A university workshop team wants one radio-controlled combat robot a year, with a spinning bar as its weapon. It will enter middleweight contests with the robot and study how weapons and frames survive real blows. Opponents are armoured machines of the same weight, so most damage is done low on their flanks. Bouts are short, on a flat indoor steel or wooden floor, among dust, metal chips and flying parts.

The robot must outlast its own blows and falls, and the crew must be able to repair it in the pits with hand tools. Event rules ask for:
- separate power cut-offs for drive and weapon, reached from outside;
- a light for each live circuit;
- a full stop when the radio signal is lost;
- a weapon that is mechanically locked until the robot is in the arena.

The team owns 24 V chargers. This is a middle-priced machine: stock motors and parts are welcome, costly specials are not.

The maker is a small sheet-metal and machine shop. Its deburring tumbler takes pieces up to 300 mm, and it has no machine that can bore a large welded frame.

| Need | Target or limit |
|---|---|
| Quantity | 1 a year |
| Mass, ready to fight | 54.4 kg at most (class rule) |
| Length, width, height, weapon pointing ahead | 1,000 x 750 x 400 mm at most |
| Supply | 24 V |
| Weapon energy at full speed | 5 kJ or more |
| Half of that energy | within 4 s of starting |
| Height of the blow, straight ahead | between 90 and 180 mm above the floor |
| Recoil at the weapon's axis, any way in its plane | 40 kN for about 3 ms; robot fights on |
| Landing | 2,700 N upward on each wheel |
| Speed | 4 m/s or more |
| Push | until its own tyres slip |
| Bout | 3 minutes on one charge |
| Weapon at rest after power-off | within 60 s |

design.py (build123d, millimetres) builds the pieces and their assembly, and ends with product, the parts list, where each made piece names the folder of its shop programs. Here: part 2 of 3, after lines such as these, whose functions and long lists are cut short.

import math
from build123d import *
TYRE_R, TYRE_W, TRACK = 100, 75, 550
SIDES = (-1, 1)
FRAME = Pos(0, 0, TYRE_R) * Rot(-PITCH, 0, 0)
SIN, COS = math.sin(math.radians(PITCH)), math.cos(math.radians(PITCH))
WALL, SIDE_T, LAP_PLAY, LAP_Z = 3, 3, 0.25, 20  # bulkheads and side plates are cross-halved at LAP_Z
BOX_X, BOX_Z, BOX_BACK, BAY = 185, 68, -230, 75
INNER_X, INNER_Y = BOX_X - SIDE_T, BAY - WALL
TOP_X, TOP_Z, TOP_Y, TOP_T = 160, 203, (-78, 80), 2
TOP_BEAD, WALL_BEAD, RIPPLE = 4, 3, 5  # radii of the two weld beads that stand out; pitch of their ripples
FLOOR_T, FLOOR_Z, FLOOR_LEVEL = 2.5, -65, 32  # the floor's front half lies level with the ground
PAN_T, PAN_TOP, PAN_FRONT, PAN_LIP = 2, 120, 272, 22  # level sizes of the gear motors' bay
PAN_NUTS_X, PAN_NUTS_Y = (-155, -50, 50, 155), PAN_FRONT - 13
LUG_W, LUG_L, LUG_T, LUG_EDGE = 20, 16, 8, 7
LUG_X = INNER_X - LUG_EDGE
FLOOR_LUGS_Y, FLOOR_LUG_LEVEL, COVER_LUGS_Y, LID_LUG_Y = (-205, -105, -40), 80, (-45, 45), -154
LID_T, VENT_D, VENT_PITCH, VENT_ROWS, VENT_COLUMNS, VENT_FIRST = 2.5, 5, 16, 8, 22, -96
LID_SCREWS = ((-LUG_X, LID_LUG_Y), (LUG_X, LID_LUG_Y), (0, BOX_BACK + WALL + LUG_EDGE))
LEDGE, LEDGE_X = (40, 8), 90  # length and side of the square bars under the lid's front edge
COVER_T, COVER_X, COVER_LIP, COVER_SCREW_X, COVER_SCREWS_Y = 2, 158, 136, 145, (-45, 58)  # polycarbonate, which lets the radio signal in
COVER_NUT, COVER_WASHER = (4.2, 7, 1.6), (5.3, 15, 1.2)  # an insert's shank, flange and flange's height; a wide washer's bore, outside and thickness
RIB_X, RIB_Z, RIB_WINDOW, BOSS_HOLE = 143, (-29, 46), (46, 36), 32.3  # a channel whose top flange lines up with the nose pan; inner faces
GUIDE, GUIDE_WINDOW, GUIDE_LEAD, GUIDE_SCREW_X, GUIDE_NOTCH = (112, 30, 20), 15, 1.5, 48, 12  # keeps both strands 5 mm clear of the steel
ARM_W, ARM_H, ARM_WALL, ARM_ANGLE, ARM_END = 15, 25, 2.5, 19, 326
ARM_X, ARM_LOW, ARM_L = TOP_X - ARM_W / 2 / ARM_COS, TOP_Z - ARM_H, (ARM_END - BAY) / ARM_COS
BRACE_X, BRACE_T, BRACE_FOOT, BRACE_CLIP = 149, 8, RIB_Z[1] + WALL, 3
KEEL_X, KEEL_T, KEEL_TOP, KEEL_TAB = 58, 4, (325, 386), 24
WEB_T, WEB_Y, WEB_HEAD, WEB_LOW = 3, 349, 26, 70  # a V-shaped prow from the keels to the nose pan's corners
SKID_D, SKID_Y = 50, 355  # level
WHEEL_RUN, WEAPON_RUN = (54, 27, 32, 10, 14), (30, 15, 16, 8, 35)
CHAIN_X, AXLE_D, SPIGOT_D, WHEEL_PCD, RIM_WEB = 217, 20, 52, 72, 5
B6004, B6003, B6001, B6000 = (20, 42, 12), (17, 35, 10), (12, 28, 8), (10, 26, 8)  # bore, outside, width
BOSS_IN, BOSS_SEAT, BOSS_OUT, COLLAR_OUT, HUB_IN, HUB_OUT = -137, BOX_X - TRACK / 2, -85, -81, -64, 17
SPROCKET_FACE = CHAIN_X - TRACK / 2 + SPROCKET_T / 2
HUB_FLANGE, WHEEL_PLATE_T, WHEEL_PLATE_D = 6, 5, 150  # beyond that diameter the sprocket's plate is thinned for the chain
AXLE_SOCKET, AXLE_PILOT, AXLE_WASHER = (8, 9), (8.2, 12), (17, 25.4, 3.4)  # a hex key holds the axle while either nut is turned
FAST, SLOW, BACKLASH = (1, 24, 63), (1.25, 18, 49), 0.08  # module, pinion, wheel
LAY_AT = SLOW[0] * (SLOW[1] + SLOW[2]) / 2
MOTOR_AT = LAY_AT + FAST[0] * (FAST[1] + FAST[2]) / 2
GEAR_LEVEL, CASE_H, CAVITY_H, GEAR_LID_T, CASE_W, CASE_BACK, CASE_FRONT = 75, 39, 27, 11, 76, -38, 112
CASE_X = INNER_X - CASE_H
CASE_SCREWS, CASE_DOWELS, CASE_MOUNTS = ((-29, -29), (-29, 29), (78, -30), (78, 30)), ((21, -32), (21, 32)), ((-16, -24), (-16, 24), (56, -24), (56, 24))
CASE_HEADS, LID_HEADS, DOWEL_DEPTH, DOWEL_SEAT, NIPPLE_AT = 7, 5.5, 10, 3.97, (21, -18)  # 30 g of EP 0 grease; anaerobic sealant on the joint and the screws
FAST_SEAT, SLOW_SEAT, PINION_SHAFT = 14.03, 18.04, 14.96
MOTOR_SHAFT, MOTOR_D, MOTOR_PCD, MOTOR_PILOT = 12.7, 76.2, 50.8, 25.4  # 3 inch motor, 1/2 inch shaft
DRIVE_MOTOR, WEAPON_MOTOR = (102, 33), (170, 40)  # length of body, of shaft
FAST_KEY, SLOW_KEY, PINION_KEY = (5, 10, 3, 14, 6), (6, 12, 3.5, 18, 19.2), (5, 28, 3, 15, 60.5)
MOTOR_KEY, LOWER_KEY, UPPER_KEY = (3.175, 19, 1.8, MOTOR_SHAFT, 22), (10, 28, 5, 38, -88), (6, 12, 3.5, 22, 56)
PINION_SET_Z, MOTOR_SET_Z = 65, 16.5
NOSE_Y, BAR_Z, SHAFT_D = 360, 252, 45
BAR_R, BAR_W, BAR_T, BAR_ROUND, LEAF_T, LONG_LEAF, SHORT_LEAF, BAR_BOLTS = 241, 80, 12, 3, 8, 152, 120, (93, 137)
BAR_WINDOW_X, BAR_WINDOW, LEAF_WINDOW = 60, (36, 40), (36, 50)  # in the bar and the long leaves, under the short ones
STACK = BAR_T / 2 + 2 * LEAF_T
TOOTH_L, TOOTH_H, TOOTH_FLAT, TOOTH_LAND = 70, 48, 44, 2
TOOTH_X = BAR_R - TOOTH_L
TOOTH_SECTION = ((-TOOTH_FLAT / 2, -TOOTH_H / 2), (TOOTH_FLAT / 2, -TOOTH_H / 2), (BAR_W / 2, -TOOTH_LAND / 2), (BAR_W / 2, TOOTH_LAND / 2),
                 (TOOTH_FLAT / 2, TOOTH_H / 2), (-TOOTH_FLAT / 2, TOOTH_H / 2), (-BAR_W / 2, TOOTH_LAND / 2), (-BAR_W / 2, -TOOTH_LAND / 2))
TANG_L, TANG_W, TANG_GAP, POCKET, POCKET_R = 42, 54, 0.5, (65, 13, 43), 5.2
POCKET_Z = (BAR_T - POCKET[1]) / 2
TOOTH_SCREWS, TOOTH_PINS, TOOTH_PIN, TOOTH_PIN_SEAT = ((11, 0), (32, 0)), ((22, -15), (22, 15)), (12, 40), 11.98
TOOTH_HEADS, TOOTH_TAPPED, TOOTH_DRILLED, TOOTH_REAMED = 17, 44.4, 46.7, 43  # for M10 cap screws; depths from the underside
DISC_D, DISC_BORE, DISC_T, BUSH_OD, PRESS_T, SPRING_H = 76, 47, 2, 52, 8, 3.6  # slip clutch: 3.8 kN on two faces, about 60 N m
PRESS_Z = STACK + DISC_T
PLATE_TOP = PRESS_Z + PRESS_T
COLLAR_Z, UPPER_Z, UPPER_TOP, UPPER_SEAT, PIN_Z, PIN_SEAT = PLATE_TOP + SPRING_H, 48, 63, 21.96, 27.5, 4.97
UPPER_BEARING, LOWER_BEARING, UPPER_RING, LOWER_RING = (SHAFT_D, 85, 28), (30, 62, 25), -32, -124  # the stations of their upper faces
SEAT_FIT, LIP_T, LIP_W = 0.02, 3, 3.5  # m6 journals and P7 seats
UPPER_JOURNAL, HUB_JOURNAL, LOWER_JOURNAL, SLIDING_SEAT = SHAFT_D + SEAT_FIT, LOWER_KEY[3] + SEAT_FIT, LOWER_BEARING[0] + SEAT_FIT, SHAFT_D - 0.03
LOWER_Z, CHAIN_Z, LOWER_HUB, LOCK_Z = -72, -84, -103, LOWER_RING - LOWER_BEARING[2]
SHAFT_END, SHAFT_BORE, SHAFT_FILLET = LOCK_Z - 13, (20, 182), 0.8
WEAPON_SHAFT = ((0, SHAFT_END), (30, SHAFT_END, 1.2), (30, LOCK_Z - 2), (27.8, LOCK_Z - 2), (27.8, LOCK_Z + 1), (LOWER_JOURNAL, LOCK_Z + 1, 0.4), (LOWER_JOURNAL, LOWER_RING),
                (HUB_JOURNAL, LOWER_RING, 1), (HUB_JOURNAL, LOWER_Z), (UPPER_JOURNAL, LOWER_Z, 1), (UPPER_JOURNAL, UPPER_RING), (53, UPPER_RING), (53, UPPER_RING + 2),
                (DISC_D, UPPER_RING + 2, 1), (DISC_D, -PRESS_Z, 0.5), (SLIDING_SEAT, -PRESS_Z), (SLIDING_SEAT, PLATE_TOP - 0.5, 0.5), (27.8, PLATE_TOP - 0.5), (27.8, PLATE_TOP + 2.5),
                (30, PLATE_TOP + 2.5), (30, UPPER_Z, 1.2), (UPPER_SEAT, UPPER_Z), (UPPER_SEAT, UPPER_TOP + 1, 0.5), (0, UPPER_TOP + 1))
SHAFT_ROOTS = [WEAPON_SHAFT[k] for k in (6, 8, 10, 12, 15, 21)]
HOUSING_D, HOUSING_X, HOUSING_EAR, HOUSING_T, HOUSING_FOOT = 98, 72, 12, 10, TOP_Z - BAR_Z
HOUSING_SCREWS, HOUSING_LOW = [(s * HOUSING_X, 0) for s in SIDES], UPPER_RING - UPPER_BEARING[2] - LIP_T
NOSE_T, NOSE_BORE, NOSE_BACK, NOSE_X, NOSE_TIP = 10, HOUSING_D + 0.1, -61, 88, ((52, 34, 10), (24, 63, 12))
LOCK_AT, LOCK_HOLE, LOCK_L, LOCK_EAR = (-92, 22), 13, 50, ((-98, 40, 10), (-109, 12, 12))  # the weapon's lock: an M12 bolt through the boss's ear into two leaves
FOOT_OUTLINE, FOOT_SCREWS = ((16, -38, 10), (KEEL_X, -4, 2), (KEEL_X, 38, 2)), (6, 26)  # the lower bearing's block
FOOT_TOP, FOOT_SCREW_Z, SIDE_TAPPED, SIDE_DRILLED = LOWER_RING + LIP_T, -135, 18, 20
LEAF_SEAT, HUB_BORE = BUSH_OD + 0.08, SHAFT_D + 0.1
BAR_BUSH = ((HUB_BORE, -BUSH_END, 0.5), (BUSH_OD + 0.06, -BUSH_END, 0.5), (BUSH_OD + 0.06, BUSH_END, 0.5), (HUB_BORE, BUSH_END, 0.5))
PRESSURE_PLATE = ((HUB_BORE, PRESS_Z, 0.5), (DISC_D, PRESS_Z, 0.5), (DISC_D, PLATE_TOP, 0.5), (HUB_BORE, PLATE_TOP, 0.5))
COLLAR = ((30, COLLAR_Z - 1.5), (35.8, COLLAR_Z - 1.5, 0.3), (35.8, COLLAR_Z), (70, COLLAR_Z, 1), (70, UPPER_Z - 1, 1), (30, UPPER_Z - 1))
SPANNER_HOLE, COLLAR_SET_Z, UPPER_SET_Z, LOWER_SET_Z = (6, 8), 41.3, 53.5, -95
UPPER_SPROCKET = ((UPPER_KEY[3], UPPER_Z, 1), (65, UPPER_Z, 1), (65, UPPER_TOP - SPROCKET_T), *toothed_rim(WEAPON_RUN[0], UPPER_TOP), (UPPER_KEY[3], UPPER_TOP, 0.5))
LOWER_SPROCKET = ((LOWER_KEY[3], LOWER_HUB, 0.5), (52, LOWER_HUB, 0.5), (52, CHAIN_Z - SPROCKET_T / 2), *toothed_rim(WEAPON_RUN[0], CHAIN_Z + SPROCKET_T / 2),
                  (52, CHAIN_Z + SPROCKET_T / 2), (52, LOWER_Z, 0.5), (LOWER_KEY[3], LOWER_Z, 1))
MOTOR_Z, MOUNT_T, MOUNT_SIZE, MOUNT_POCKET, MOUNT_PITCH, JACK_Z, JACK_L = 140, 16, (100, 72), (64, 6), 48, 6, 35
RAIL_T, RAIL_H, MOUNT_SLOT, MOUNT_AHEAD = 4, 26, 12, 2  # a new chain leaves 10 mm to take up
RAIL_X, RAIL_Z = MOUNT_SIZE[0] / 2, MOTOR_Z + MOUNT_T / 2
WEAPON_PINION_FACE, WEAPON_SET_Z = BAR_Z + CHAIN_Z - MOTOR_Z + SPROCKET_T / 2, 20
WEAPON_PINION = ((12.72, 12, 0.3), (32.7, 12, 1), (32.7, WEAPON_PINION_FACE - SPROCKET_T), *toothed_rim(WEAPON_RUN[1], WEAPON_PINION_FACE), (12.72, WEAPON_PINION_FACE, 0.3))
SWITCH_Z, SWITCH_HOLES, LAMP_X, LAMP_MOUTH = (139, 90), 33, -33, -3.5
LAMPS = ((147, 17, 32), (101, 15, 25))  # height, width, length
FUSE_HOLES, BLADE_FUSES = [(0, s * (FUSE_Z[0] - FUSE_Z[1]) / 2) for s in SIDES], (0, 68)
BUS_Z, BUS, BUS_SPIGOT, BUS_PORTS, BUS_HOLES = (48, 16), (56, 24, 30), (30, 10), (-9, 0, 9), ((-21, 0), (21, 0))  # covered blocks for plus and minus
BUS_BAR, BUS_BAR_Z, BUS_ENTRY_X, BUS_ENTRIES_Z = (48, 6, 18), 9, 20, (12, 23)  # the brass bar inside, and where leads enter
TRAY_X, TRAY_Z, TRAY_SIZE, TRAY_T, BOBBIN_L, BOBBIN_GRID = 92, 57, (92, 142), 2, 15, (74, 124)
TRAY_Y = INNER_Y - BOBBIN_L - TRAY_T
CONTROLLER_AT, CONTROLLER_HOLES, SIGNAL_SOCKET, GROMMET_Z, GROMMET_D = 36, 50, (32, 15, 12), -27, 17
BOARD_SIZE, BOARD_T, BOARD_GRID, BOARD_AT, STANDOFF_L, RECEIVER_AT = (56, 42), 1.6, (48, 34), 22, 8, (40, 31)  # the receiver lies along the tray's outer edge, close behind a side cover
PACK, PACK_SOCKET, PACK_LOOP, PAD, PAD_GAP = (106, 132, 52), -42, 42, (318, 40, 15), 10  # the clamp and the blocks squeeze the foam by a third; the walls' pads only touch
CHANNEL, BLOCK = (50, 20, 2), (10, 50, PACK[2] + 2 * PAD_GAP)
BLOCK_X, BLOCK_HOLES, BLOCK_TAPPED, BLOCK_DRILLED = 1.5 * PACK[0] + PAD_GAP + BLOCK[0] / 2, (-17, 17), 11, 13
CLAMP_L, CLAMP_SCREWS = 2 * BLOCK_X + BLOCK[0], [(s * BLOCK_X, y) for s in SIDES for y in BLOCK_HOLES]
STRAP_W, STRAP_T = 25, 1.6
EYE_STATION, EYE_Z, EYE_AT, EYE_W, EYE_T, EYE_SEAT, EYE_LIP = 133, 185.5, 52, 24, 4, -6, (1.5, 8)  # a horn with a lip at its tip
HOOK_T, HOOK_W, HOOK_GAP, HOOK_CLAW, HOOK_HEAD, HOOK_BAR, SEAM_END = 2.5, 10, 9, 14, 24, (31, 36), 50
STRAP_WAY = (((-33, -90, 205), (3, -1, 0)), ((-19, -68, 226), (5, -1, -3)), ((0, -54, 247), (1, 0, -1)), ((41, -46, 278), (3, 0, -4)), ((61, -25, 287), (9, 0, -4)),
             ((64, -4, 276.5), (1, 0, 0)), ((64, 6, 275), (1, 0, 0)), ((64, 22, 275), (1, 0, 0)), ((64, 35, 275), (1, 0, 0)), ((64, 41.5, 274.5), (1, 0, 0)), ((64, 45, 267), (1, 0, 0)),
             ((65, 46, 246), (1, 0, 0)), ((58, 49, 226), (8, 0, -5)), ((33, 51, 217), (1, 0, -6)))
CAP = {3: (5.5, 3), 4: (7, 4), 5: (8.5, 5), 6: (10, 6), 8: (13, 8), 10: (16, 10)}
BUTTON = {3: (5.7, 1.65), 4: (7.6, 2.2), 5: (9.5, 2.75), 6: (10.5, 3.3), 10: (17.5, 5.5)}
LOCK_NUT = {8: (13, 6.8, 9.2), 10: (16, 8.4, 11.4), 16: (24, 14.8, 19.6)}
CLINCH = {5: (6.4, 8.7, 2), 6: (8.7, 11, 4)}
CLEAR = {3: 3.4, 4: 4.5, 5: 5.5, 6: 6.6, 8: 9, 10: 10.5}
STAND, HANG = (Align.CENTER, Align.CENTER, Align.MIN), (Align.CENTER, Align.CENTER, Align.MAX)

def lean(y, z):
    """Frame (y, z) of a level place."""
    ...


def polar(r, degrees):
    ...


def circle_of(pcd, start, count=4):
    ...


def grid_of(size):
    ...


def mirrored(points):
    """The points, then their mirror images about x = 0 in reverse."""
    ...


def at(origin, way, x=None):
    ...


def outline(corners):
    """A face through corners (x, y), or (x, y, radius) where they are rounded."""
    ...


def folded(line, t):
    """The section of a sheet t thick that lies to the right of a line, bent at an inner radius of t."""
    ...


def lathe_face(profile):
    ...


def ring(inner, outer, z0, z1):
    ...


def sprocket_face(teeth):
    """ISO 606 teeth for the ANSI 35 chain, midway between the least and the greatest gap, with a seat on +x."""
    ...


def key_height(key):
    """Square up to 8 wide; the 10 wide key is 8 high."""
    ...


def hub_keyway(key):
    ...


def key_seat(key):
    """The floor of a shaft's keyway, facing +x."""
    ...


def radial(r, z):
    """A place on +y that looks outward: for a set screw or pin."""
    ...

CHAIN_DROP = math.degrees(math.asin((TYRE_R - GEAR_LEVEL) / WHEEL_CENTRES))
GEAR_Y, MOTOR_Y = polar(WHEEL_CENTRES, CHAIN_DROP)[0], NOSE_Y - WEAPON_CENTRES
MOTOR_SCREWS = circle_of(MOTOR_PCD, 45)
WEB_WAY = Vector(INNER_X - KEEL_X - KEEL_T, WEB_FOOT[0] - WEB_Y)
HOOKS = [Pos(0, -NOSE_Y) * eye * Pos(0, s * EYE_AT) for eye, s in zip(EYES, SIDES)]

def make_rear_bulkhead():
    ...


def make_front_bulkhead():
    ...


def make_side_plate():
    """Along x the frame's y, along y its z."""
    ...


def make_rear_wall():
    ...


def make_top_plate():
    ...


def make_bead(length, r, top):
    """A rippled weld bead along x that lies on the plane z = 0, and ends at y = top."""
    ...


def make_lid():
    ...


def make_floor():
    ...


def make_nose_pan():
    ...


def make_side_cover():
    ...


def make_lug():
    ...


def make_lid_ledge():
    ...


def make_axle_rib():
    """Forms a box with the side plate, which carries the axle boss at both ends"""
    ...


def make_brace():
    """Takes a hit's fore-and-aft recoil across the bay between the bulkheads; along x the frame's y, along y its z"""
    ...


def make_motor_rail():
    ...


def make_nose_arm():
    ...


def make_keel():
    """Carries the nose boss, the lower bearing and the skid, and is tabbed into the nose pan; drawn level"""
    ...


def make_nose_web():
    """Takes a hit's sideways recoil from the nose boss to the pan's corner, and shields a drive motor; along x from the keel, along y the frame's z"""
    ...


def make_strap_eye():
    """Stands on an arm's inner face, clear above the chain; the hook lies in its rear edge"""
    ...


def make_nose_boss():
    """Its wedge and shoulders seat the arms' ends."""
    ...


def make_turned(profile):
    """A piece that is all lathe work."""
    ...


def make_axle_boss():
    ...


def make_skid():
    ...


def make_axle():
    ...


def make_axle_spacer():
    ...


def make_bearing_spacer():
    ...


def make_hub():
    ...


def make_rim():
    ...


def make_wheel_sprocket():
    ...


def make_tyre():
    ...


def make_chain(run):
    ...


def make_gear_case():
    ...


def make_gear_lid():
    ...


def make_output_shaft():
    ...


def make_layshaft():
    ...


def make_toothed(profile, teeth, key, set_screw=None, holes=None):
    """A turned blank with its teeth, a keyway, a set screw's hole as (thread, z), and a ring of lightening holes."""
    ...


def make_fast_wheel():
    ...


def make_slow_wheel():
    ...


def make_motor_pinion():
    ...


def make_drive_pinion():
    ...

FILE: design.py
# ---------------------------------------------------------------- weapon

def bar_face():
    shoulder = TOOTH_X - TANG_GAP
    end = ((shoulder, -BAR_W / 2), (shoulder, -TANG_W / 2 - 7), (shoulder - 4, -TANG_W / 2 - 7, 3), (shoulder - 4, -TANG_W / 2, 3), (TOOTH_X + TANG_L, -TANG_W / 2, 3))  # relieved at the tang's root
    with BuildSketch(mode=Mode.PRIVATE) as face:
        add(outline(mirrored((*end, *[(x, -y, *r) for x, y, *r in reversed(end)]))))
        with GridLocations(2 * BAR_WINDOW_X, 1, 2, 1):
            RectangleRounded(*BAR_WINDOW, 12, mode=Mode.SUBTRACT)
    return face.sketch


def make_bar():
    with BuildPart() as bar:
        extrude(bar_face(), BAR_T / 2, both=True)
        fillet(bar.edges().filter_by(Axis.X).group_by(SortBy.LENGTH)[-1], BAR_ROUND)
        Hole(BUSH_OD / 2)
        with Locations(*[(s * x, 0) for s in SIDES for x in BAR_BOLTS], *on_tangs(TOOTH_SCREWS)):
            Hole(CLEAR[10] / 2)
        with Locations(*on_tangs(TOOTH_PINS)):
            Hole((TOOTH_PIN[0] + 0.02) / 2)
    return bar.part


def on_tangs(places):
    return mirrored([(TOOTH_X + x, y) for x, y in places])


def make_leaf(reach):
    with BuildPart() as leaf:
        with BuildSketch():
            RectangleRounded(2 * reach, BAR_W, 30)
            if reach > SHORT_LEAF:
                with GridLocations(2 * BAR_WINDOW_X, 1, 2, 1):
                    RectangleRounded(*LEAF_WINDOW, 10, mode=Mode.SUBTRACT)
        extrude(amount=LEAF_T)
        Hole(LEAF_SEAT / 2)
        with Locations(*[(s * x, 0) for s in SIDES for x in BAR_BOLTS if x < reach]):
            Hole(CLEAR[10] / 2)
        with Locations(*[(s * LOCK_AT[0], s * LOCK_AT[1]) for s in SIDES]):  # a pair, for balance
            Hole(LOCK_HOLE / 2)
    return leaf.part


def make_long_leaf():
    return make_leaf(LONG_LEAF)


def make_short_leaf():
    return make_leaf(SHORT_LEAF)


def tang_pocket():
    with BuildSketch(mode=Mode.PRIVATE) as face:
        RectangleRounded(*POCKET[:2], POCKET_R)
    return face.sketch


def make_tooth():
    from_below = lambda places: [at((x, y, -TOOTH_H / 2), (0, 0, -1)) for x, y in places]
    with BuildPart() as tooth:
        extrude(Plane.YZ * outline(TOOTH_SECTION), TOOTH_L)
        extrude(Plane.YZ * Pos(0, POCKET_Z) * tang_pocket(), POCKET[2], mode=Mode.SUBTRACT)
        with Locations(*from_below(TOOTH_SCREWS)):
            Hole(TOOTH_HEADS / 2, TOOTH_H / 2)
            CounterBoreHole(8.5 / 2, 10 / 2, TOOTH_TAPPED, TOOTH_DRILLED)
        with Locations(*from_below(TOOTH_PINS)):
            CounterBoreHole(11.7 / 2, TOOTH_PIN_SEAT / 2, TOOTH_REAMED, TOOTH_REAMED + 1)
    return tooth.part


def make_weapon_shaft():
    with BuildPart() as shaft:
        revolve(lathe_face(WEAPON_SHAFT), Axis.Z)
        fillet([edge for edge in shaft.edges().filter_by(GeomType.CIRCLE) if any(math.dist((2 * edge.radius, edge.arc_center.Z), root) < 0.001 for root in SHAFT_ROOTS)], SHAFT_FILLET)
        with Locations(at((0, 0, SHAFT_END), (0, 0, -1))):
            Hole(SHAFT_BORE[0] / 2, SHAFT_BORE[1])
        for key in (LOWER_KEY, UPPER_KEY):
            extrude(key_seat(key), key[0], mode=Mode.SUBTRACT)
        with Locations(at((SHAFT_D / 2, 0, PIN_Z), (1, 0, 0))):
            CounterBoreHole(4.8 / 2, PIN_SEAT / 2, 9, 10)
            Hole(4 / 2)  # a punch drives the pin out from the far side
    return shaft.part


def housing_flange():
    """An oval round the boss and both screws."""
    sine = (HOUSING_D / 2 - HOUSING_EAR) / HOUSING_X
    ear = (HOUSING_X + HOUSING_EAR / sine, 0, HOUSING_EAR)
    crown = (0, HOUSING_D / 2 / math.sqrt(1 - sine ** 2), HOUSING_D / 2)
    return outline((ear, crown, (-ear[0], *ear[1:]), (0, -crown[1], crown[2])))


def make_bearing_housing():
    _, d, width = UPPER_BEARING
    with BuildPart() as housing:
        revolve(lathe_face(((d - 2 * LIP_W, HOUSING_LOW), (HOUSING_D, HOUSING_LOW), (HOUSING_D, UPPER_RING), (d - 2 * LIP_W, UPPER_RING))), Axis.Z)
        extrude(Pos(0, 0, HOUSING_FOOT) * housing_flange(), HOUSING_T, dir=(0, 0, 1))
        with Locations((0, 0, UPPER_RING)):
            CounterBoreHole(d / 2 - LIP_W, (d - SEAT_FIT) / 2, width)
        with Locations(*HOUSING_SCREWS):
            Hole(CLEAR[10] / 2)
    return housing.part


def side_holes(half, places):
    """Holes for M8 screws in both sides of a block, at (y, z)."""
    return [at((s * half, y, z), (s, 0, 0)) for s in SIDES for y, z in places]


FOOT_HOLES = side_holes(KEEL_X, [(y, FOOT_SCREW_Z) for y in FOOT_SCREWS])
MOUNT_HOLES = side_holes(RAIL_X, [(s * MOUNT_PITCH / 2, MOUNT_T / 2) for s in SIDES])


def make_bearing_block():
    _, d, width = LOWER_BEARING
    with BuildPart() as block:
        extrude(Pos(0, 0, LOCK_Z) * outline(mirrored(FOOT_OUTLINE)), width + LIP_T, dir=(0, 0, 1))
        with Locations(at((0, 0, LOCK_Z), (0, 0, -1))):
            CounterBoreHole(d / 2 - LIP_W, (d - SEAT_FIT) / 2, width)
        with Locations(*FOOT_HOLES):
            CounterBoreHole(6.8 / 2, 8 / 2, SIDE_TAPPED, SIDE_DRILLED)
    return block.part


def make_bar_bush():
    return make_turned(BAR_BUSH)


def make_friction_disc():
    return make_turned(ring(DISC_BORE, DISC_D, 0, DISC_T))


PIN_WAY = (5.1, 0, 2, SHAFT_D, PIN_Z)


def make_pressure_plate():
    with BuildPart() as plate:
        revolve(lathe_face(PRESSURE_PLATE), Axis.Z)
        extrude(Pos(0, 0, PRESS_Z) * hub_keyway(PIN_WAY), PRESS_T, mode=Mode.SUBTRACT)
    return plate.part


def make_clutch_collar():
    with BuildPart() as collar:
        revolve(lathe_face(COLLAR), Axis.Z)
        with Locations(*[at((s * COLLAR[3][0] / 2, 0, COLLAR_SET_Z), (s, 0, 0)) for s in SIDES]):  # for a hook spanner, under the upper sprocket
            Hole(SPANNER_HOLE[0] / 2, SPANNER_HOLE[1])
        with Locations(radial(0, COLLAR_SET_Z)):
            Cylinder(6 / 2, 50, align=STAND, mode=Mode.SUBTRACT)
    return collar.part


def make_upper_sprocket():
    return make_toothed(UPPER_SPROCKET, sprocket_face(WEAPON_RUN[0]), UPPER_KEY, (6, UPPER_SET_Z))


def make_lower_sprocket():
    return make_toothed(LOWER_SPROCKET, sprocket_face(WEAPON_RUN[0]), LOWER_KEY, (6, LOWER_SET_Z))


def make_weapon_pinion():
    return make_toothed(WEAPON_PINION, sprocket_face(WEAPON_RUN[1]), MOTOR_KEY, (5, WEAPON_SET_Z))


def make_motor_mount():
    with BuildPart() as mount:
        with BuildSketch():
            RectangleRounded(*MOUNT_SIZE, 3)
        extrude(amount=MOUNT_T)
        with Locations((0, 0, MOUNT_T)):
            CounterBoreHole((MOTOR_PILOT + 0.04) / 2, MOUNT_POCKET[0] / 2, MOUNT_POCKET[1])
        with Locations(*MOTOR_SCREWS):
            Hole(CLEAR[5] / 2)
        with Locations(*MOUNT_HOLES):
            CounterBoreHole(6.8 / 2, 8 / 2, SIDE_TAPPED, SIDE_DRILLED)
    return mount.part


# ---------------------------------------------------------------- electrics' carriers

def make_tray():
    with BuildPart() as tray:
        with BuildSketch():
            RectangleRounded(*TRAY_SIZE, 5)
        extrude(amount=TRAY_T)
        with Locations(*grid_of(BOBBIN_GRID), *[(0, a * CONTROLLER_AT + b * CONTROLLER_HOLES / 2) for a in SIDES for b in SIDES]):
            Hole(CLEAR[4] / 2)
        with Locations(*[(x, BOARD_AT + y) for x, y in grid_of(BOARD_GRID)]):
            Hole(4.2 / 2)
    return tray.part


def make_radio_board():
    with BuildPart() as board:
        Box(*BOARD_SIZE, BOARD_T, align=STAND)
        with Locations(*grid_of(BOARD_GRID)):
            Hole(3.2 / 2)
    return board.part


def make_pack_clamp():
    width, height, wall = CHANNEL
    with BuildPart() as clamp:
        Box(CLAMP_L, width, height, align=STAND)
        with Locations((0, 0, wall)):
            Box(CLAMP_L, width - 2 * wall, height, align=STAND, mode=Mode.SUBTRACT)
        with Locations(*CLAMP_SCREWS):
            Hole(CLEAR[5] / 2)
    return clamp.part


def make_pack_block():
    with BuildPart() as block:
        Box(*BLOCK, align=STAND)
        with Locations(*[at((0, y, z), (0, 0, way)) for y in BLOCK_HOLES for z, way in ((0, -1), (BLOCK[2], 1))]):
            CounterBoreHole(4.2 / 2, 5 / 2, BLOCK_TAPPED, BLOCK_DRILLED)
    return block.part


def make_pad(length, thickness):
    with BuildPart() as pad:
        with BuildSketch():
            RectangleRounded(length, PAD[1], 3)
        extrude(amount=thickness)
    return pad.part


def make_pack_pad():
    return make_pad(PAD[0], PAD[2])


def make_end_pad():
    return make_pad(BLOCK[1], PAD[2])


def make_wall_pad():
    return make_pad(PAD[0], PAD_GAP)


# ---------------------------------------------------------------- bought units

def make_motor_body(length, shaft):
    """Face at z = 0, can with magnets below it, two booted terminals at the tail."""
    with BuildPart() as body:
        revolve(lathe_face(((12.8, 3), (MOTOR_PILOT, 3, 0.5), (MOTOR_PILOT, 0), (MOTOR_D, 0, 1), (MOTOR_D, -length, 3), (0, -length), (0, 3 - length), (12.8, 3 - length),
                            (12.8, 10 - length), (54, 10 - length), (54, -16), (12.8, -16))), Axis.Z)
        with Locations(*MOTOR_SCREWS):
            Hole(5 / 2, 13)
        with Locations((0, -16, -length), (0, 16, -length)):
            Cylinder(6, 8, align=HANG)
    return body.part


def make_motor_rotor(length, shaft):
    with BuildPart() as rotor:
        revolve(lathe_face(((0, 3.1 - length), (MOTOR_SHAFT, 3.1 - length), (MOTOR_SHAFT, 12 - length), (28, 12 - length), (28, 30 - length), (52, 30 - length, 4), (52, -18, 4),
                            (MOTOR_SHAFT, -18), (MOTOR_SHAFT, shaft, 0.5), (0, shaft))), Axis.Z)
        extrude(key_seat(MOTOR_KEY), MOTOR_KEY[0], mode=Mode.SUBTRACT)
    return rotor.part


def make_rubber_mount():
    with BuildPart() as mount:
        Cylinder(15 / 2, BOBBIN_L, align=STAND)
        with Locations(at((0, 0, 0), (0, 0, -1)), (0, 0, BOBBIN_L)):
            Hole(4 / 2, 6)
    return mount.part


def make_controller():
    with BuildPart() as unit:
        Box(56, 68, 22, align=STAND)
        fillet(unit.edges().filter_by(Axis.Z), 4)
        with Locations((0, -27, 22), (0, 27, 22)):  # keyed two-pole sockets for supply and motor
            Box(42, 12, 8, align=STAND)
        with Locations(SIGNAL_SOCKET):
            Box(4, 10, 6, align=(Align.MAX, Align.CENTER, Align.CENTER))
        with Locations((0, 0, 22)):  # guarded fan
            Box(40, 40, 16, align=STAND)
        with BuildSketch(Plane.XY.offset(38)):
            for r in (18, 12):
                Circle(r)
                Circle(r - 4, mode=Mode.SUBTRACT)
        extrude(amount=-10, mode=Mode.SUBTRACT)
        with Locations(*[at((0, s * CONTROLLER_HOLES / 2, 0), (0, 0, -1)) for s in SIDES]):
            Hole(4 / 2, 9)
    return unit.part


def make_switch():
    with BuildPart() as switch:
        Box(46, 24, 22, align=STAND)
        fillet(switch.edges().filter_by(Axis.Z), 3)
        with Locations((0, 0, 22)):  # the terminals' cover
            Box(40, 20, 12, align=STAND)
        with Locations(*[at((s * SWITCH_HOLES / 2, 0, 0), (0, 0, -1)) for s in SIDES]):
            Hole(6 / 2, 12)
        with BuildSketch():  # the contact screw takes a 4 mm key
            RegularPolygon(2, 6, major_radius=False)
        extrude(amount=8, mode=Mode.SUBTRACT)
    return switch.part


def make_fuse():
    with BuildPart() as fuse:
        Box(20, 56, 16, align=STAND)
        fillet(fuse.edges().filter_by(Axis.Z), 3)
        with Locations((0, 0, 16)):  # the cover over link and terminals
            Box(18, 50, 14, align=STAND)
        with Locations(*[at((x, y, 0), (0, 0, -1)) for x, y in FUSE_HOLES]):
            Hole(4 / 2, 9)
    return fuse.part


def make_blade_fuses():
    with BuildPart() as holder:
        Box(34, 14, 14, align=STAND)
        fillet(holder.edges().filter_by(Axis.Z), 2)
        with Locations((-8, 3, 14), (8, 3, 14)):
            Box(11, 4, 5, align=STAND)
    return holder.part


def make_bus_bar():
    with BuildPart() as bar:
        with Locations((0, 0, BUS_BAR_Z)):
            Box(*BUS_BAR, align=STAND)
    return bar.part


def make_bus_block(entries):
    """Shuts in a bus bar. The packs' leads plug into three shrouded sockets, flush with the bulkhead; the others enter at (x, y, z, diameter)."""
    with BuildPart() as block:
        Box(*BUS, align=STAND)
        fillet(block.edges().filter_by(Axis.Z), 3)
        with BuildSketch():
            RectangleRounded(*BUS_SPIGOT, 2)
        extrude(amount=-WALL)
        add(make_bus_bar(), mode=Mode.SUBTRACT)
        with Locations(*[at((x, 0, -WALL), (0, 0, -1)) for x in BUS_PORTS]):
            Hole(7 / 2, WALL + BUS_BAR_Z)
        with Locations(*[at((x, y, 0), (0, 0, -1)) for x, y in BUS_HOLES]):
            Hole(4 / 2, 6)
        for x, y, z, d in entries:
            with Locations(at((x, y, z), (0, y, 0) if y else (x, 0, 0))):
                Cylinder(d / 2, BUS[1], align=STAND, mode=Mode.SUBTRACT)
    return block.part


def make_nipple():
    with BuildPart() as nipple:
        revolve(lathe_face(((0, -5.5), (6, -5.5, 0.5), (6, 3), (4.5, 5), (6.5, 7.5), (4, 10), (0, 10))), Axis.Z)
        extrude(hexagon(7, 0), 3)
    return nipple.part


def make_lamp_hood(width, length):
    """A bullet that lies on the plate, on a hollow M6 stud; its mouth looks down."""
    r = width / 2
    with BuildPart() as hood:
        with BuildSketch(Plane.XY.offset(r - 2)):
            add(outline(((0, LAMP_MOUTH), (r - 1, LAMP_MOUTH), (r, length / 2, r - 2), (0, length / 2))))
        revolve(axis=Axis((0, 0, r - 2), (0, 1, 0)))
        split(bisect_by=Plane.XY)
        Cylinder(3, 9, align=HANG)
    return hood.part


def make_lamp_lens(width, length):
    r = width / 2
    with BuildPart() as lens:
        with BuildSketch(Plane.XY.offset(r - 2)):
            add(outline(((0, -length / 2), (r - 2.5, -length / 2, r - 3), (r - 2.5, LAMP_MOUTH), (0, LAMP_MOUTH))))
        revolve(axis=Axis((0, 0, r - 2), (0, 1, 0)))
    return lens.part


def make_pack():
    """Twenty C cells in shrink film, with a keyed two-pole socket and a lifting loop."""
    with BuildPart() as pack:
        with BuildSketch():
            with GridLocations(PACK[0] / 4, PACK[1] / 5, 4, 5):
                Circle(13.1)
            RectangleRounded(PACK[0] - 2, PACK[1] - 2, 12)
        extrude(amount=PACK[2])
        with Locations((0, PACK_SOCKET, PACK[2])):
            Box(16, 26, 12, align=STAND)
        with BuildSketch(Plane.XZ.offset(-PACK_LOOP)):
            with Locations((0, PACK[2])):
                SlotOverall(70, 24)
                SlotOverall(68, 22, mode=Mode.SUBTRACT)
        extrude(amount=10, both=True)
    return pack.part


def make_receiver():
    with BuildPart() as receiver:
        Box(46, 22, 15, align=STAND)
        fillet(receiver.edges().filter_by(Axis.Z), 2)
        with Locations((18, 0, 15)):
            Cylinder(2, 45, align=STAND)
        with Locations((-6, 0, 15)):  # sockets for keyed three-pin plugs
            Box(32, 16, 3, align=STAND)
    return receiver.part

def make_strap():
    """Both halves rise from their hooks, cross behind the bar, pass over it and meet ahead of the bearing housing."""
    tail = [((HOOKS[0] * Pos(x, 0, (HOOK_GAP + HOOK_T) / 2)).position, Vector(polar(1, -ARM_ANGLE))) for x in (SEAM_END - 4, SEAM_END + 6)]
    half = tail + [(Vector(p), Vector(w).normalized()) for p, w in STRAP_WAY]
    other = [(Vector(-p.X, p.Y - 3 * (3 <= k <= 5), p.Z), Vector(-w.X, w.Y, w.Z)) for k, (p, w) in enumerate(half)]
    way, sections = half + other[::-1], []
    ends = [way[0], *way, way[-1]]
    for k in range(len(way) - 1):
        for t in (0, 0.25, 0.5, 0.75, 1)[:5 if k == len(way) - 2 else 4]:
            a, b, c, d = (p for p, _ in ends[k:k + 4])
            middle = b + ((c - a) * t + (a * 2 - b * 5 + c * 4 - d) * t ** 2 + (b * 3 - a - c * 3 + d) * t ** 3) / 2
            along = ((c - a) + (a * 2 - b * 5 + c * 4 - d) * 2 * t + (b * 3 - a - c * 3 + d) * 3 * t ** 2).normalized()
            across = way[k][1] * (1 - t) + way[k + 1][1] * t
            sections.append(Face.make_rect(STRAP_W, STRAP_T, Plane(middle, x_dir=across - along * across.dot(along), z_dir=along)))
    with BuildPart(mode=Mode.PRIVATE) as loop:  # sewn round a hook's bar
        with BuildSketch(Plane.XZ):
            start = HOOK_BAR[0] - HOOK_T / 2
            with Locations(((start - STRAP_T + SEAM_END) / 2, (HOOK_GAP + HOOK_T) / 2)):
                SlotOverall(SEAM_END - start + STRAP_T, HOOK_T + 2 * STRAP_T)
            with Locations((sum(HOOK_BAR) / 2, (HOOK_GAP + HOOK_T) / 2)):
                SlotCenterToCenter(HOOK_BAR[1] - HOOK_BAR[0], HOOK_T, mode=Mode.SUBTRACT)
        extrude(amount=STRAP_W / 2 + 0.2, both=True)
    with BuildPart() as strap:
        loft(sections, ruled=True)
        add([hook * loop.part for hook in HOOKS])
    return strap.part


def make_hook():
    """A flat J that grips an eye's rear edge, with a slotted head for the webbing."""
    back, half = EYE_SEAT, HOOK_GAP / 2
    with BuildPart() as hook:
        extrude(Plane.XZ * folded(((HOOK_HEAD + 1, half), (back, half), (back, -half), (back + HOOK_CLAW, -half)), HOOK_T), HOOK_W / 2, both=True)
        with BuildSketch(Plane.XY.offset(half)):
            with Locations(((HOOK_HEAD - 2 + HOOK_BAR[1]) / 2, 0)):
                RectangleRounded(HOOK_BAR[1] - HOOK_HEAD + 2, STRAP_W + 10, 3)
            with Locations((HOOK_BAR[0] - 2, 0)):
                Rectangle(4, STRAP_W + 1, mode=Mode.SUBTRACT)
        extrude(amount=HOOK_T)
    return hook.part


def make_buckle():
    with BuildPart() as buckle:
        extrude(Plane.YZ * outline(((-16, 0), (16, 0), (16, 5, 2), (-8, 14, 4), (-16, 10, 3))), 15, both=True)
        with Locations((0, -10, 5)):
            Box(24, 16, 12, align=STAND, mode=Mode.SUBTRACT)
    return buckle.part


# ---------------------------------------------------------------- standard parts

def hexagon(across, z):
    with BuildSketch(Plane.XY.offset(z), mode=Mode.PRIVATE) as face:
        RegularPolygon(across / 2, 6, major_radius=False)
    return face.sketch


def make_screw(d, length, head, socket):
    """A shank under a head that is given as (diameter, z) from its rim to its top."""
    top = head[-1][1]
    with BuildPart() as screw:
        revolve(lathe_face(((0, -length), (d, -length, d / 10), (d, head[0][1]), *head, (0, top))), Axis.Z)
        extrude(hexagon(socket, top), -0.4 * d, mode=Mode.SUBTRACT)
    return screw.part


def cap_screw(d, length):
    across, high = CAP[d]
    return make_screw(d, length, ((across, 0), (across, high, d / 10)), 0.78 * d)


def button_screw(d, length):
    across, high = BUTTON[d]
    return make_screw(d, length, ((across, 0), (across, 0.15 * high), (0.9 * across, 0.4 * high), (0.45 * across, high)), 0.58 * d)


def set_screw(d, length):
    with BuildPart() as screw:
        revolve(lathe_face(((0, -length), (d, -length, d / 10), (d, 0), (0, 0))), Axis.Z)
        extrude(hexagon(d / 2, 0), -0.4 * length, mode=Mode.SUBTRACT)
    return screw.part


def hex_bolt(d, length, across, high):
    with BuildPart() as bolt:
        extrude(hexagon(across, 0), high)
        Cylinder(d / 2, length, align=HANG)
    return bolt.part


def make_nut(d, across, high, overall=0):
    with BuildPart() as nut:
        extrude(hexagon(across, 0), high)
        if overall:
            with Locations((0, 0, high)):
                Cone(0.47 * across, 0.4 * across, overall - high, align=STAND)
        Hole(d / 2)
    return nut.part


def make_slotted_nut():
    with BuildPart() as nut:
        revolve(lathe_face(((30, 0), (44, 0, 1), (44, 10, 2), (30, 10))), Axis.Z)
        with PolarLocations(22, 4):
            Box(4, 5, 30, mode=Mode.SUBTRACT)
    return nut.part


def clinch_nut(d):
    shank, body, high = CLINCH[d]
    return make_turned(((d, -0.9), (shank, -0.9), (shank, 0), (body, 0), (body, high), (d, high)))


def cover_nut():
    """Its shank is as long as the cover is thick, so the screw draws it against the top plate and the plastic carries no preload."""
    shank, flange, high = COVER_NUT
    return make_turned(((3, -COVER_T), (shank, -COVER_T, 0.2), (shank, 0), (flange, 0), (flange, high), (3, high)))


def dowel(d, length):
    return make_turned(((0, 0), (d, 0, d / 10), (d, length, d / 10), (0, length)))


def make_key(key):
    with BuildPart() as piece:
        extrude(key_seat(key), key_height(key))
    return piece.part


def bearing_rings(size, corner=0.3):
    """Inner and outer ring of a sealed bearing."""
    bore, outside, width = size
    between = bore + 0.32 * (outside - bore)
    return make_turned(((bore, 0, corner), (between, 0), (between, width), (bore, width, corner))), make_turned(((between + 0.1, 0), (outside, 0, 0.3), (outside, width, 0.3), (between + 0.1, width)))


# ---------------------------------------------------------------- places

FLIP = Rot(180, 0, 0)
FLOOR_SEATS = [at((s * LUG_X, y, FLOOR_Z), (0, 0, -1), (-s, 0, 0)) for s in SIDES for y in FLOOR_LUGS_Y]
FLOOR_SEATS += [at((s * LUG_X, *lean(FLOOR_LUG_LEVEL, FLOOR_LEVEL)), (0, SIN, -COS), (-s, 0, 0)) for s in SIDES]
PAN_SEATS = [at((x, *lean(PAN_NUTS_Y, FLOOR_LEVEL)), (0, SIN, -COS)) for x in PAN_NUTS_X]
MIDDLE_SEAT = at((0, LUG_EDGE - INNER_Y, FLOOR_Z), (0, 0, -1), (0, 1, 0))
COVER_SEATS = [at((s * LUG_X, y, BOX_Z), (0, 0, 1), (-s, 0, 0)) for s in SIDES for y in COVER_LUGS_Y]
LID_SEATS = [at((x, y, BOX_Z - LID_T), (0, 0, 1), (-x, 0, 0) if x else (0, 1, 0)) for x, y in LID_SCREWS]
REAR = FRAME * at((0, -BAY, 0), (0, -1, 0), (1, 0, 0))  # on the rear bulkhead: x right, y up, z backward
INSIDE = Pos(0, 0, -WALL) * Rot(0, 180, 0)
WHEELS = [at((s * TRACK / 2, 0, TYRE_R), (s, 0, 0), (0, *polar(1, -CHAIN_DROP))) for s in SIDES]
GEARBOXES = [at((s * CASE_X, GEAR_Y, GEAR_LEVEL), (s, 0, 0), (0, 1, 0)) for s in SIDES]
OUTPUT_TURN = [-s * CHAIN_DROP for s in SIDES]
LAY_TURN = [180 + (180 - a * SLOW[2]) / SLOW[1] for a in OUTPUT_TURN]
OUTPUTS = [box * Rot(0, 0, a) for box, a in zip(GEARBOXES, OUTPUT_TURN)]
LAYSHAFTS = [box * Pos(LAY_AT, 0) * Rot(0, 0, a) for box, a in zip(GEARBOXES, LAY_TURN)]
MOTORS = [box * Pos(MOTOR_AT, 0, -GEAR_LID_T) for box in GEARBOXES]
ROTORS = [motor * Rot(0, 0, 180 + (180 - a * FAST[2]) / FAST[1]) for motor, a in zip(MOTORS, LAY_TURN)]
ARMS = [FRAME * Pos(s * ARM_X, BAY, TOP_Z - ARM_H / 2) * Rot(0, 0, 90 + s * ARM_ANGLE) for s in SIDES]
WEBS = [FRAME * at((s * (KEEL_X + KEEL_T), WEB_Y, 0), (WEB_WAY.Y, -s * WEB_WAY.X, 0), (s * WEB_WAY.X, WEB_WAY.Y, 0)) * Pos(0, 0, -s * WEB_T / 2) for s in SIDES]
NOSE = FRAME * Pos(0, NOSE_Y, BAR_Z)
SHAFT = NOSE * Rot(0, 0, -90)
ENDS = [NOSE * Rot(0, 0, 90 - 90 * s) for s in SIDES]
MOUNT = FRAME * Pos(0, MOTOR_Y, MOTOR_Z)
SPINNER = MOUNT * Rot(0, 0, -90)
TRAYS = [FRAME * at((s * TRAY_X, TRAY_Y, TRAY_Z), (0, -1, 0), (1, 0, 0)) for s in SIDES]
CONTROLLERS = [tray * Pos(0, -CONTROLLER_AT) for tray in TRAYS] + [TRAYS[0] * Pos(0, CONTROLLER_AT)]
BOARD = TRAYS[1] * Pos(0, BOARD_AT, STANDOFF_L - TRAY_T)
BOBBINS = [tray * Pos(x, y) for tray in TRAYS for x, y in grid_of(BOBBIN_GRID)]
LAMP_PLACES = [REAR * Pos(LAMP_X, lamp[0]) for lamp in LAMPS]
RINGS = [NOSE * Pos(0, 0, z - size[2]) for z, size in ((UPPER_RING, UPPER_BEARING), (LOWER_RING, LOWER_BEARING))]
LOCK = FRAME * Pos(LOCK_AT[0], NOSE_Y + LOCK_AT[1], TOP_Z - NOSE_T)
FRONT = REAR * Pos(0, 0, -2 * BAY)  # on the front bulkhead's outer face, z backward
JACK = FRONT * Pos(0, MOTOR_Z + JACK_Z)
GUIDE_SEATS = [FRONT * Pos(s * GUIDE_SCREW_X, BAR_Z + CHAIN_Z) for s in SIDES]
STRAP = FRAME * Pos(0, NOSE_Y, 0)


# ---------------------------------------------------------------- words for the product

def copies(name, first, last=None):
    return [f"{name}-{k}" for k in range(first, (last or first) + 1)]


def share(side, **counts):
    """The copies on the left (0) or right (1) of pieces that each side has so many of."""
    return [copy for name, n in counts.items() for copy in copies(name.replace("_", " "), side * n + 1, side * n + n)]


def made(name, material, finish, **more):
    return {name: {"folder": name.lower().replace(" ", "_"), "material": material, "finish": finish, **more}}


def bought(name, what, finish=None, **more):
    return {name: {"bought": what, **({"finish": finish} if finish else {}), **more}}


def tapped(d, pitch, places, z0, z1, male=False):
    return [{"male": male, "d": d, "pitch": pitch, "from": [x, y, z0], "to": [x, y, z1]} for x, y in places]


def put(names, way=None, travel=0):
    return {"put": [names] if isinstance(names, str) else names, **({"from": list(way), "travel": travel} if way else {})}


def led(names, *moves):
    """Put in by several straight moves, given from its place outward."""
    return {**put(names), "path": [list(move) for move in moves]}


def hinge(name, place, axis):
    return {"name": name, "type": "hinge", "on": "frame", "moves": name, "at": list(place.position), "axis": list(axis)}


def lead(d, colour, *corners):
    """A wire that runs straight between corners in the frame, and bends round each at 3.4 diameters."""
    points = [(FRAME * Pos(*corner)).position for corner in corners]
    ways = [(b - a).normalized() for a, b in zip(points, points[1:])]
    through = [(points[0], ways[0])]
    for point, u, v in zip(points[1:], ways, ways[1:]):
        reach = 3.4 * d * math.tan(math.radians(u.get_angle(v)) / 2)
        through += [(point - u * reach, u), (point + v * reach, v)]
    return {"d": d, "finish": f"{colour} rubber", "through": [["frame", list(p), list(way)] for p, way in (*through, (points[-1], ways[-1]))]}


if __name__ == "__main__":
    side_plate, lug, rib, brace, axle_boss, rail, arm, keel, cover = make_side_plate(), make_lug(), make_axle_rib(), make_brace(), make_axle_boss(), make_motor_rail(), make_nose_arm(), make_keel(), make_side_cover()
    axle, axle_spacer, bearing_spacer, hub, rim, sprocket, tyre = make_axle(), make_axle_spacer(), make_bearing_spacer(), make_hub(), make_rim(), make_wheel_sprocket(), make_tyre()
    case, gear_lid, output, layshaft, fast, slow = make_gear_case(), make_gear_lid(), make_output_shaft(), make_layshaft(), make_fast_wheel(), make_slow_wheel()
    motor_pinion, drive_pinion, drive_chain, motor, rotor = make_motor_pinion(), make_drive_pinion(), make_chain(WHEEL_RUN), make_motor_body(*DRIVE_MOTOR), make_motor_rotor(*DRIVE_MOTOR)
    long_leaf, short_leaf, tooth, disc, tray, pad = make_long_leaf(), make_short_leaf(), make_tooth(), make_friction_disc(), make_tray(), make_pack_pad()
    controller, switch, fuse, bus_bar, pack = make_controller(), make_switch(), make_fuse(), make_bus_bar(), make_pack()
    web, eye, block, end_pad, wall_pad, ledge, nipple, hook = make_nose_web(), make_strap_eye(), make_pack_block(), make_end_pad(), make_wall_pad(), make_lid_ledge(), make_nipple(), make_hook()
    wheel_rings, output_rings, tail_rings, lay_rings = (bearing_rings(size) for size in (B6004, B6003, B6001, B6000))
    upper_rings, lower_rings = bearing_rings(UPPER_BEARING, 1), bearing_rings(LOWER_BEARING, 1)
    spring = make_turned(((36, SPRING_H - 2), (70, 0), (71, 0), (71, 2), (38, SPRING_H), (36, SPRING_H)))
    bobbin, standoff = make_rubber_mount(), make_turned(ring(3, 4.2, 0, STANDOFF_L))
    grommet = make_turned(((13, -2), (GROMMET_D - 1, -2), (GROMMET_D + 1.5, 0), (GROMMET_D, 0), (GROMMET_D, WALL), (22, WALL), (22, WALL + 2), (13, WALL + 2)))
    washer5, washer6, washer8 = make_turned(ring(*COVER_WASHER[:2], 0, COVER_WASHER[2])), make_turned(ring(6.4, 12, 0, 1.6)), make_turned(ring(8.4, 16, 0, 1.6))
    washer10, washer16 = make_turned(ring(10.5, 16, 0, 1)), make_turned(ring(*AXLE_WASHER[:2], 0, AXLE_WASHER[2]))
    nut8, nut10, nut16 = (make_nut(d, *LOCK_NUT[d]) for d in (8, 10, 16))
    lamp_nut, insert3, clinch5, pin4 = make_nut(6, 10, 3), cover_nut(), clinch_nut(5), dowel(4, 16)
    pull_dowel = make_turned(((6, 0, 0.5), (TOOTH_PIN[0], 0, 0.5), (*TOOTH_PIN, 1.2), (0, TOOTH_PIN[1]), (0, 14), (6, 14)))
    cap5x10, cap5x16, cap5x20, cap5x40, cap6x16, cap8x20, cap8x25, cap10x25 = (cap_screw(*size) for size in ((5, 10), (5, 16), (5, 20), (5, 40), (6, 16), (8, 20), (8, 25), (10, 25)))
    button3x8, button4x6, button4x8, button5x10, button5x12, button6x12, button10x45, button10x60 = (button_screw(*size) for size in ((3, 8), (4, 6), (4, 8), (5, 10), (5, 12), (6, 12), (10, 45), (10, 60)))
    button5x30, hex10x20 = button_screw(5, 30), hex_bolt(10, 20, 16, 6.4)
    set4, set5, set5x10, set6 = set_screw(4, 4), set_screw(5, 6), set_screw(5, 10), set_screw(6, 20)
    fast_key, slow_key, pinion_key, motor_key = (make_key(key) for key in (FAST_KEY, SLOW_KEY, PINION_KEY, MOTOR_KEY))
    assembly = Compound(children=[
        *[FRAME * at((s * (BOX_X - SIDE_T / 2) - SIDE_T / 2, 0, 0), (1, 0, 0), (0, 1, 0)) * side_plate for s in SIDES],  # Side plate
        REAR * Pos(0, 0, -WALL) * make_rear_bulkhead(),  # Rear bulkhead-1
        REAR * Pos(0, 0, -2 * BAY) * make_front_bulkhead(),  # Front bulkhead-1
        REAR * Pos(0, 0, -BOX_BACK - BAY - WALL) * make_rear_wall(),  # Rear wall-1
        FRAME * Pos(0, 0, TOP_Z) * make_top_plate(),  # Top plate-1
        REAR * Pos(0, TOP_Z - TOP_BEAD + 1) * make_bead(2 * TOP_X, TOP_BEAD, TOP_BEAD - 1),  # Top bead-1
        REAR * Pos(0, BOX_Z - WALL_BEAD, -BOX_BACK - BAY) * make_bead(2 * INNER_X, WALL_BEAD, WALL_BEAD),  # Wall bead-1
        make_nose_pan(),  # Nose pan-1
        *[FRAME * Pos(s * LEDGE_X, -BAY - LEDGE[1] / 2, BOX_Z - LID_T) * ledge for s in SIDES],  # Lid ledge
        *[FRAME * seat * lug for seat in FLOOR_SEATS + COVER_SEATS + LID_SEATS + [MIDDLE_SEAT]],  # Lug
        *[FRAME * at((s * RIB_X, 0, 0), (s, 0, 0), (0, s, 0)) * rib for s in SIDES],  # Axle rib
        *[FRAME * at((s * BRACE_X, 0, 0), (1, 0, 0), (0, 1, 0)) * brace for s in SIDES],  # Brace
        *[wheel * axle_boss for wheel in WHEELS],  # Axle boss
        *[FRAME * at((s * (RAIL_X + RAIL_T / 2) - RAIL_T / 2, 0, RAIL_Z), (1, 0, 0), (0, 1, 0)) * rail for s in SIDES],  # Motor rail
        *[place * Rot(90 - 90 * s, 0, 0) * arm for place, s in zip(ARMS, SIDES)],  # Nose arm
        FRAME * Pos(0, NOSE_Y, TOP_Z - NOSE_T) * make_nose_boss(),  # Nose boss-1
        *[at((s * (KEEL_X + KEEL_T / 2) - KEEL_T / 2, 0, 0), (1, 0, 0), (0, 1, 0)) * keel for s in SIDES],  # Keel
        *[place * web for place in WEBS],  # Nose web
        at((-KEEL_X, SKID_Y, SKID_D / 2), (1, 0, 0)) * make_skid(),  # Skid-1
        at((KEEL_X + KEEL_T, SKID_Y, SKID_D / 2), (1, 0, 0)) * hex_bolt(10, 140, 16, 6.4),  # Skid bolt-1
        at((-KEEL_X - KEEL_T, SKID_Y, SKID_D / 2), (-1, 0, 0)) * nut10,  # Skid nut-1
        FRAME * make_floor(),  # Floor-1
        *[FRAME * seat * Pos(0, 0, FLOOR_T) * button5x10 for seat in FLOOR_SEATS + PAN_SEATS + [MIDDLE_SEAT]],  # Floor screw
        *[Pos(x, PAN_NUTS_Y, FLOOR_LEVEL + PAN_T) * clinch5 for x in PAN_NUTS_X],  # Pan nut
        FRAME * Pos(0, 0, BOX_Z - LID_T) * make_lid(),  # Perforated lid-1
        *[FRAME * seat * Pos(0, 0, LID_T) * cap5x10 for seat in LID_SEATS],  # Lid screw
        *[FRAME * Rot(0, 0, -90 * s) * cover for s in SIDES],  # Side cover
        *[FRAME * seat * Pos(0, 0, COVER_T) * washer5 for seat in COVER_SEATS],  # Cover washer
        *[FRAME * seat * Pos(0, 0, COVER_T + COVER_WASHER[2]) * button5x10 for seat in COVER_SEATS],  # Cover screw
        *[FRAME * Pos(s * COVER_SCREW_X, y, TOP_Z - COVER_T) * FLIP * insert3 for s in SIDES for y in COVER_SCREWS_Y],  # Cover nut
        *[FRAME * Pos(s * COVER_SCREW_X, y, TOP_Z + TOP_T) * button3x8 for s in SIDES for y in COVER_SCREWS_Y],  # Top screw

        *[wheel * axle for wheel in WHEELS],  # Axle
        *[wheel * seat * washer16 for wheel in WHEELS for seat in (Pos(0, 0, BOSS_IN) * FLIP, Pos(0, 0, HUB_OUT))],  # Axle washer
        *[wheel * Pos(0, 0, BOSS_IN - AXLE_WASHER[2]) * FLIP * nut16 for wheel in WHEELS],  # Axle nut
        *[wheel * Pos(0, 0, HUB_OUT + AXLE_WASHER[2]) * nut16 for wheel in WHEELS],  # Wheel nut
        *[wheel * axle_spacer for wheel in WHEELS],  # Axle spacer
        *[wheel * bearing_spacer for wheel in WHEELS],  # Bearing spacer
        *[wheel * Pos(0, 0, z) * wheel_rings[0] for wheel in WHEELS for z in (HUB_IN, HUB_OUT - B6004[2])],  # Wheel bearing inner
        *[wheel * Pos(0, 0, z) * wheel_rings[1] for wheel in WHEELS for z in (HUB_IN, HUB_OUT - B6004[2])],  # Wheel bearing outer
        *[wheel * hub for wheel in WHEELS],  # Hub
        *[wheel * turn * rim for wheel in WHEELS for turn in (FLIP, Rot(0, 0, 0))],  # Rim
        *[at((s * TRACK / 2, 0, TYRE_R), (1, 0, 0), (0, 1, 0)) * tyre for s in SIDES],  # Tyre
        *[wheel * Pos(x, y, RIM_WEB) * cap8x25 for wheel in WHEELS for x, y in circle_of(WHEEL_PCD, 45)],  # Rim screw
        *[wheel * Pos(0, 0, SPROCKET_FACE) * FLIP * sprocket for wheel in WHEELS],  # Wheel sprocket
        *[wheel * Pos(x, y, SPROCKET_FACE - WHEEL_PLATE_T) * FLIP * cap8x25 for wheel in WHEELS for x, y in circle_of(WHEEL_PCD, 0)],  # Sprocket screw
        *[wheel * Pos(x, y, SPROCKET_FACE + HUB_FLANGE) * nut8 for wheel in WHEELS for x, y in circle_of(WHEEL_PCD, 0)],  # Sprocket nut
        *[wheel * Pos(0, 0, CHAIN_X - TRACK / 2) * drive_chain for wheel in WHEELS],  # Drive chain

        *[box * case for box in GEARBOXES],  # Gear case
        *[box * gear_lid for box in GEARBOXES],  # Gear lid
        *[box * Pos(*NIPPLE_AT, -GEAR_LID_T) * FLIP * nipple for box in GEARBOXES],  # Grease nipple
        *[box * Pos(x, y, -8) * pin4 for box in GEARBOXES for x, y in CASE_DOWELS],  # Case dowel
        *[box * Pos(x, y, CASE_H - CASE_HEADS) * cap5x40 for box in GEARBOXES for x, y in CASE_SCREWS],  # Case screw
        *[box * Pos(x, y, CASE_H + SIDE_T) * washer6 for box in GEARBOXES for x, y in CASE_MOUNTS],  # Gearbox washer
        *[box * Pos(x, y, CASE_H + SIDE_T + 1.6) * cap6x16 for box in GEARBOXES for x, y in CASE_MOUNTS],  # Gearbox screw
        *[place * motor for place in MOTORS],  # Drive motor
        *[place * Pos(x, y, GEAR_LID_T - LID_HEADS) * cap5x16 for place in MOTORS for x, y in MOTOR_SCREWS],  # Drive motor screw
        *[place * rotor for place in ROTORS],  # Drive rotor
        *[place * motor_key for place in (*ROTORS, SPINNER)],  # Motor key
        *[place * Pos(0, 0, GEAR_LID_T) * motor_pinion for place in ROTORS],  # Motor pinion
        *[place * radial(MOTOR_SHAFT / 2 + 4, GEAR_LID_T + MOTOR_SET_Z) * set4 for place in ROTORS],  # Motor pinion screw
        *[place * layshaft for place in LAYSHAFTS],  # Layshaft
        *[place * fast_key for place in LAYSHAFTS],  # Layshaft key
        *[place * fast for place in LAYSHAFTS],  # Fast wheel
        *[place * Pos(0, 0, z) * lay_rings[0] for place in LAYSHAFTS for z in (-B6000[2], CAVITY_H)],  # Layshaft bearing inner
        *[place * Pos(0, 0, z) * lay_rings[1] for place in LAYSHAFTS for z in (-B6000[2], CAVITY_H)],  # Layshaft bearing outer
        *[place * output for place in OUTPUTS],  # Output shaft
        *[place * slow_key for place in OUTPUTS],  # Output key
        *[place * slow for place in OUTPUTS],  # Slow wheel
        *[place * Pos(0, 0, CAVITY_H) * output_rings[0] for place in OUTPUTS],  # Output bearing inner
        *[place * Pos(0, 0, CAVITY_H) * output_rings[1] for place in OUTPUTS],  # Output bearing outer
        *[place * Pos(0, 0, -B6001[2]) * tail_rings[0] for place in OUTPUTS],  # Tail bearing inner
        *[place * Pos(0, 0, -B6001[2]) * tail_rings[1] for place in OUTPUTS],  # Tail bearing outer
        *[place * pinion_key for place in OUTPUTS],  # Drive pinion key
        *[place * drive_pinion for place in OUTPUTS],  # Drive pinion
        *[place * radial(PINION_SHAFT / 2 + 6, PINION_SET_Z) * set5 for place in OUTPUTS],  # Drive pinion screw

        NOSE * make_bearing_housing(),  # Bearing housing-1
        *[NOSE * Pos(x, y, HOUSING_FOOT + HOUSING_T) * hex10x20 for x, y in HOUSING_SCREWS],  # Housing screw
        RINGS[0] * upper_rings[0],  # Upper bearing inner-1
        RINGS[0] * upper_rings[1],  # Upper bearing outer-1
        NOSE * make_bearing_block(),  # Bearing block-1
        *[NOSE * hole * Pos(0, 0, KEEL_T) * cap8x20 for hole in FOOT_HOLES],  # Keel screw
        RINGS[1] * lower_rings[0],  # Lower bearing inner-1
        RINGS[1] * lower_rings[1],  # Lower bearing outer-1
        LOCK * FLIP * hex_bolt(12, LOCK_L, 18, 7.5),  # Lock bolt-1
        SHAFT * make_weapon_shaft(),  # Weapon shaft-1
        SHAFT * make_key(LOWER_KEY),  # Lower key-1
        SHAFT * make_lower_sprocket(),  # Lower sprocket-1
        SHAFT * radial(HUB_JOURNAL / 2 + 6, LOWER_SET_Z) * set_screw(6, 6),  # Lower sprocket screw-1
        SHAFT * Pos(0, 0, LOCK_Z) * FLIP * make_slotted_nut(),  # Shaft nut-1
        *[NOSE * Pos(0, 0, z) * disc for z in (-PRESS_Z, STACK)],  # Friction disc
        NOSE * make_bar(),  # Bar-1
        NOSE * make_bar_bush(),  # Bar bush-1
        *[NOSE * Pos(0, 0, z) * long_leaf for z in (LEAF_T - STACK, BAR_T / 2)],  # Long leaf
        *[NOSE * Pos(0, 0, z) * short_leaf for z in (-STACK, STACK - LEAF_T)],  # Short leaf
        *[end * Pos(BAR_BOLTS[0], 0, STACK) * button10x60 for end in ENDS],  # Inner bar bolt
        *[end * Pos(BAR_BOLTS[1], 0, STACK - LEAF_T) * button10x45 for end in ENDS],  # Outer bar bolt
        *[end * Pos(x, 0, z) * FLIP * nut10 for x, z in zip(BAR_BOLTS, (-STACK, LEAF_T - STACK)) for end in ENDS],  # Bar nut
        *[end * Pos(TOOTH_X, 0) * tooth for end in ENDS],  # Tooth
        *[end * Pos(TOOTH_X + x, y, 2 - TOOTH_H / 2) * pull_dowel for end in ENDS for x, y in TOOTH_PINS],  # Tooth dowel
        *[end * Pos(TOOTH_X + x, y, -BAR_T / 2) * FLIP * washer10 for end in ENDS for x, y in TOOTH_SCREWS],  # Tooth washer
        *[end * Pos(TOOTH_X + x, y, -BAR_T / 2 - 1) * FLIP * cap10x25 for end in ENDS for x, y in TOOTH_SCREWS],  # Tooth screw
        SHAFT * at((SHAFT_D / 2 - 9, 0, PIN_Z), (1, 0, 0)) * dowel(5, 12),  # Drive pin-1
        SHAFT * make_pressure_plate(),  # Pressure plate-1
        SHAFT * Pos(0, 0, PLATE_TOP) * spring,  # Disc spring-1
        SHAFT * make_clutch_collar(),  # Clutch collar-1
        SHAFT * radial(15 + 20, COLLAR_SET_Z) * set6,  # Collar screw-1
        SHAFT * make_key(UPPER_KEY),  # Upper key-1
        SHAFT * make_upper_sprocket(),  # Upper sprocket-1
        SHAFT * radial(UPPER_SEAT / 2 + 20, UPPER_SET_Z) * set6,  # Upper sprocket screw-1
        SHAFT * Pos(0, 0, CHAIN_Z) * make_chain(WEAPON_RUN),  # Weapon chain-1
        MOUNT * make_motor_mount(),  # Motor mount-1
        MOUNT * make_motor_body(*WEAPON_MOTOR),  # Weapon motor-1
        SPINNER * make_motor_rotor(*WEAPON_MOTOR),  # Weapon rotor-1
        SPINNER * make_weapon_pinion(),  # Weapon pinion-1
        SPINNER * radial(MOTOR_SHAFT / 2 + 10, WEAPON_SET_Z) * set5x10,  # Weapon pinion screw-1
        *[MOUNT * Pos(x, y, MOUNT_T - MOUNT_POCKET[1]) * cap5x20 for x, y in MOTOR_SCREWS],  # Weapon motor screw
        *[MOUNT * hole * Pos(0, 0, RAIL_T) * washer8 for hole in MOUNT_HOLES],  # Mount washer
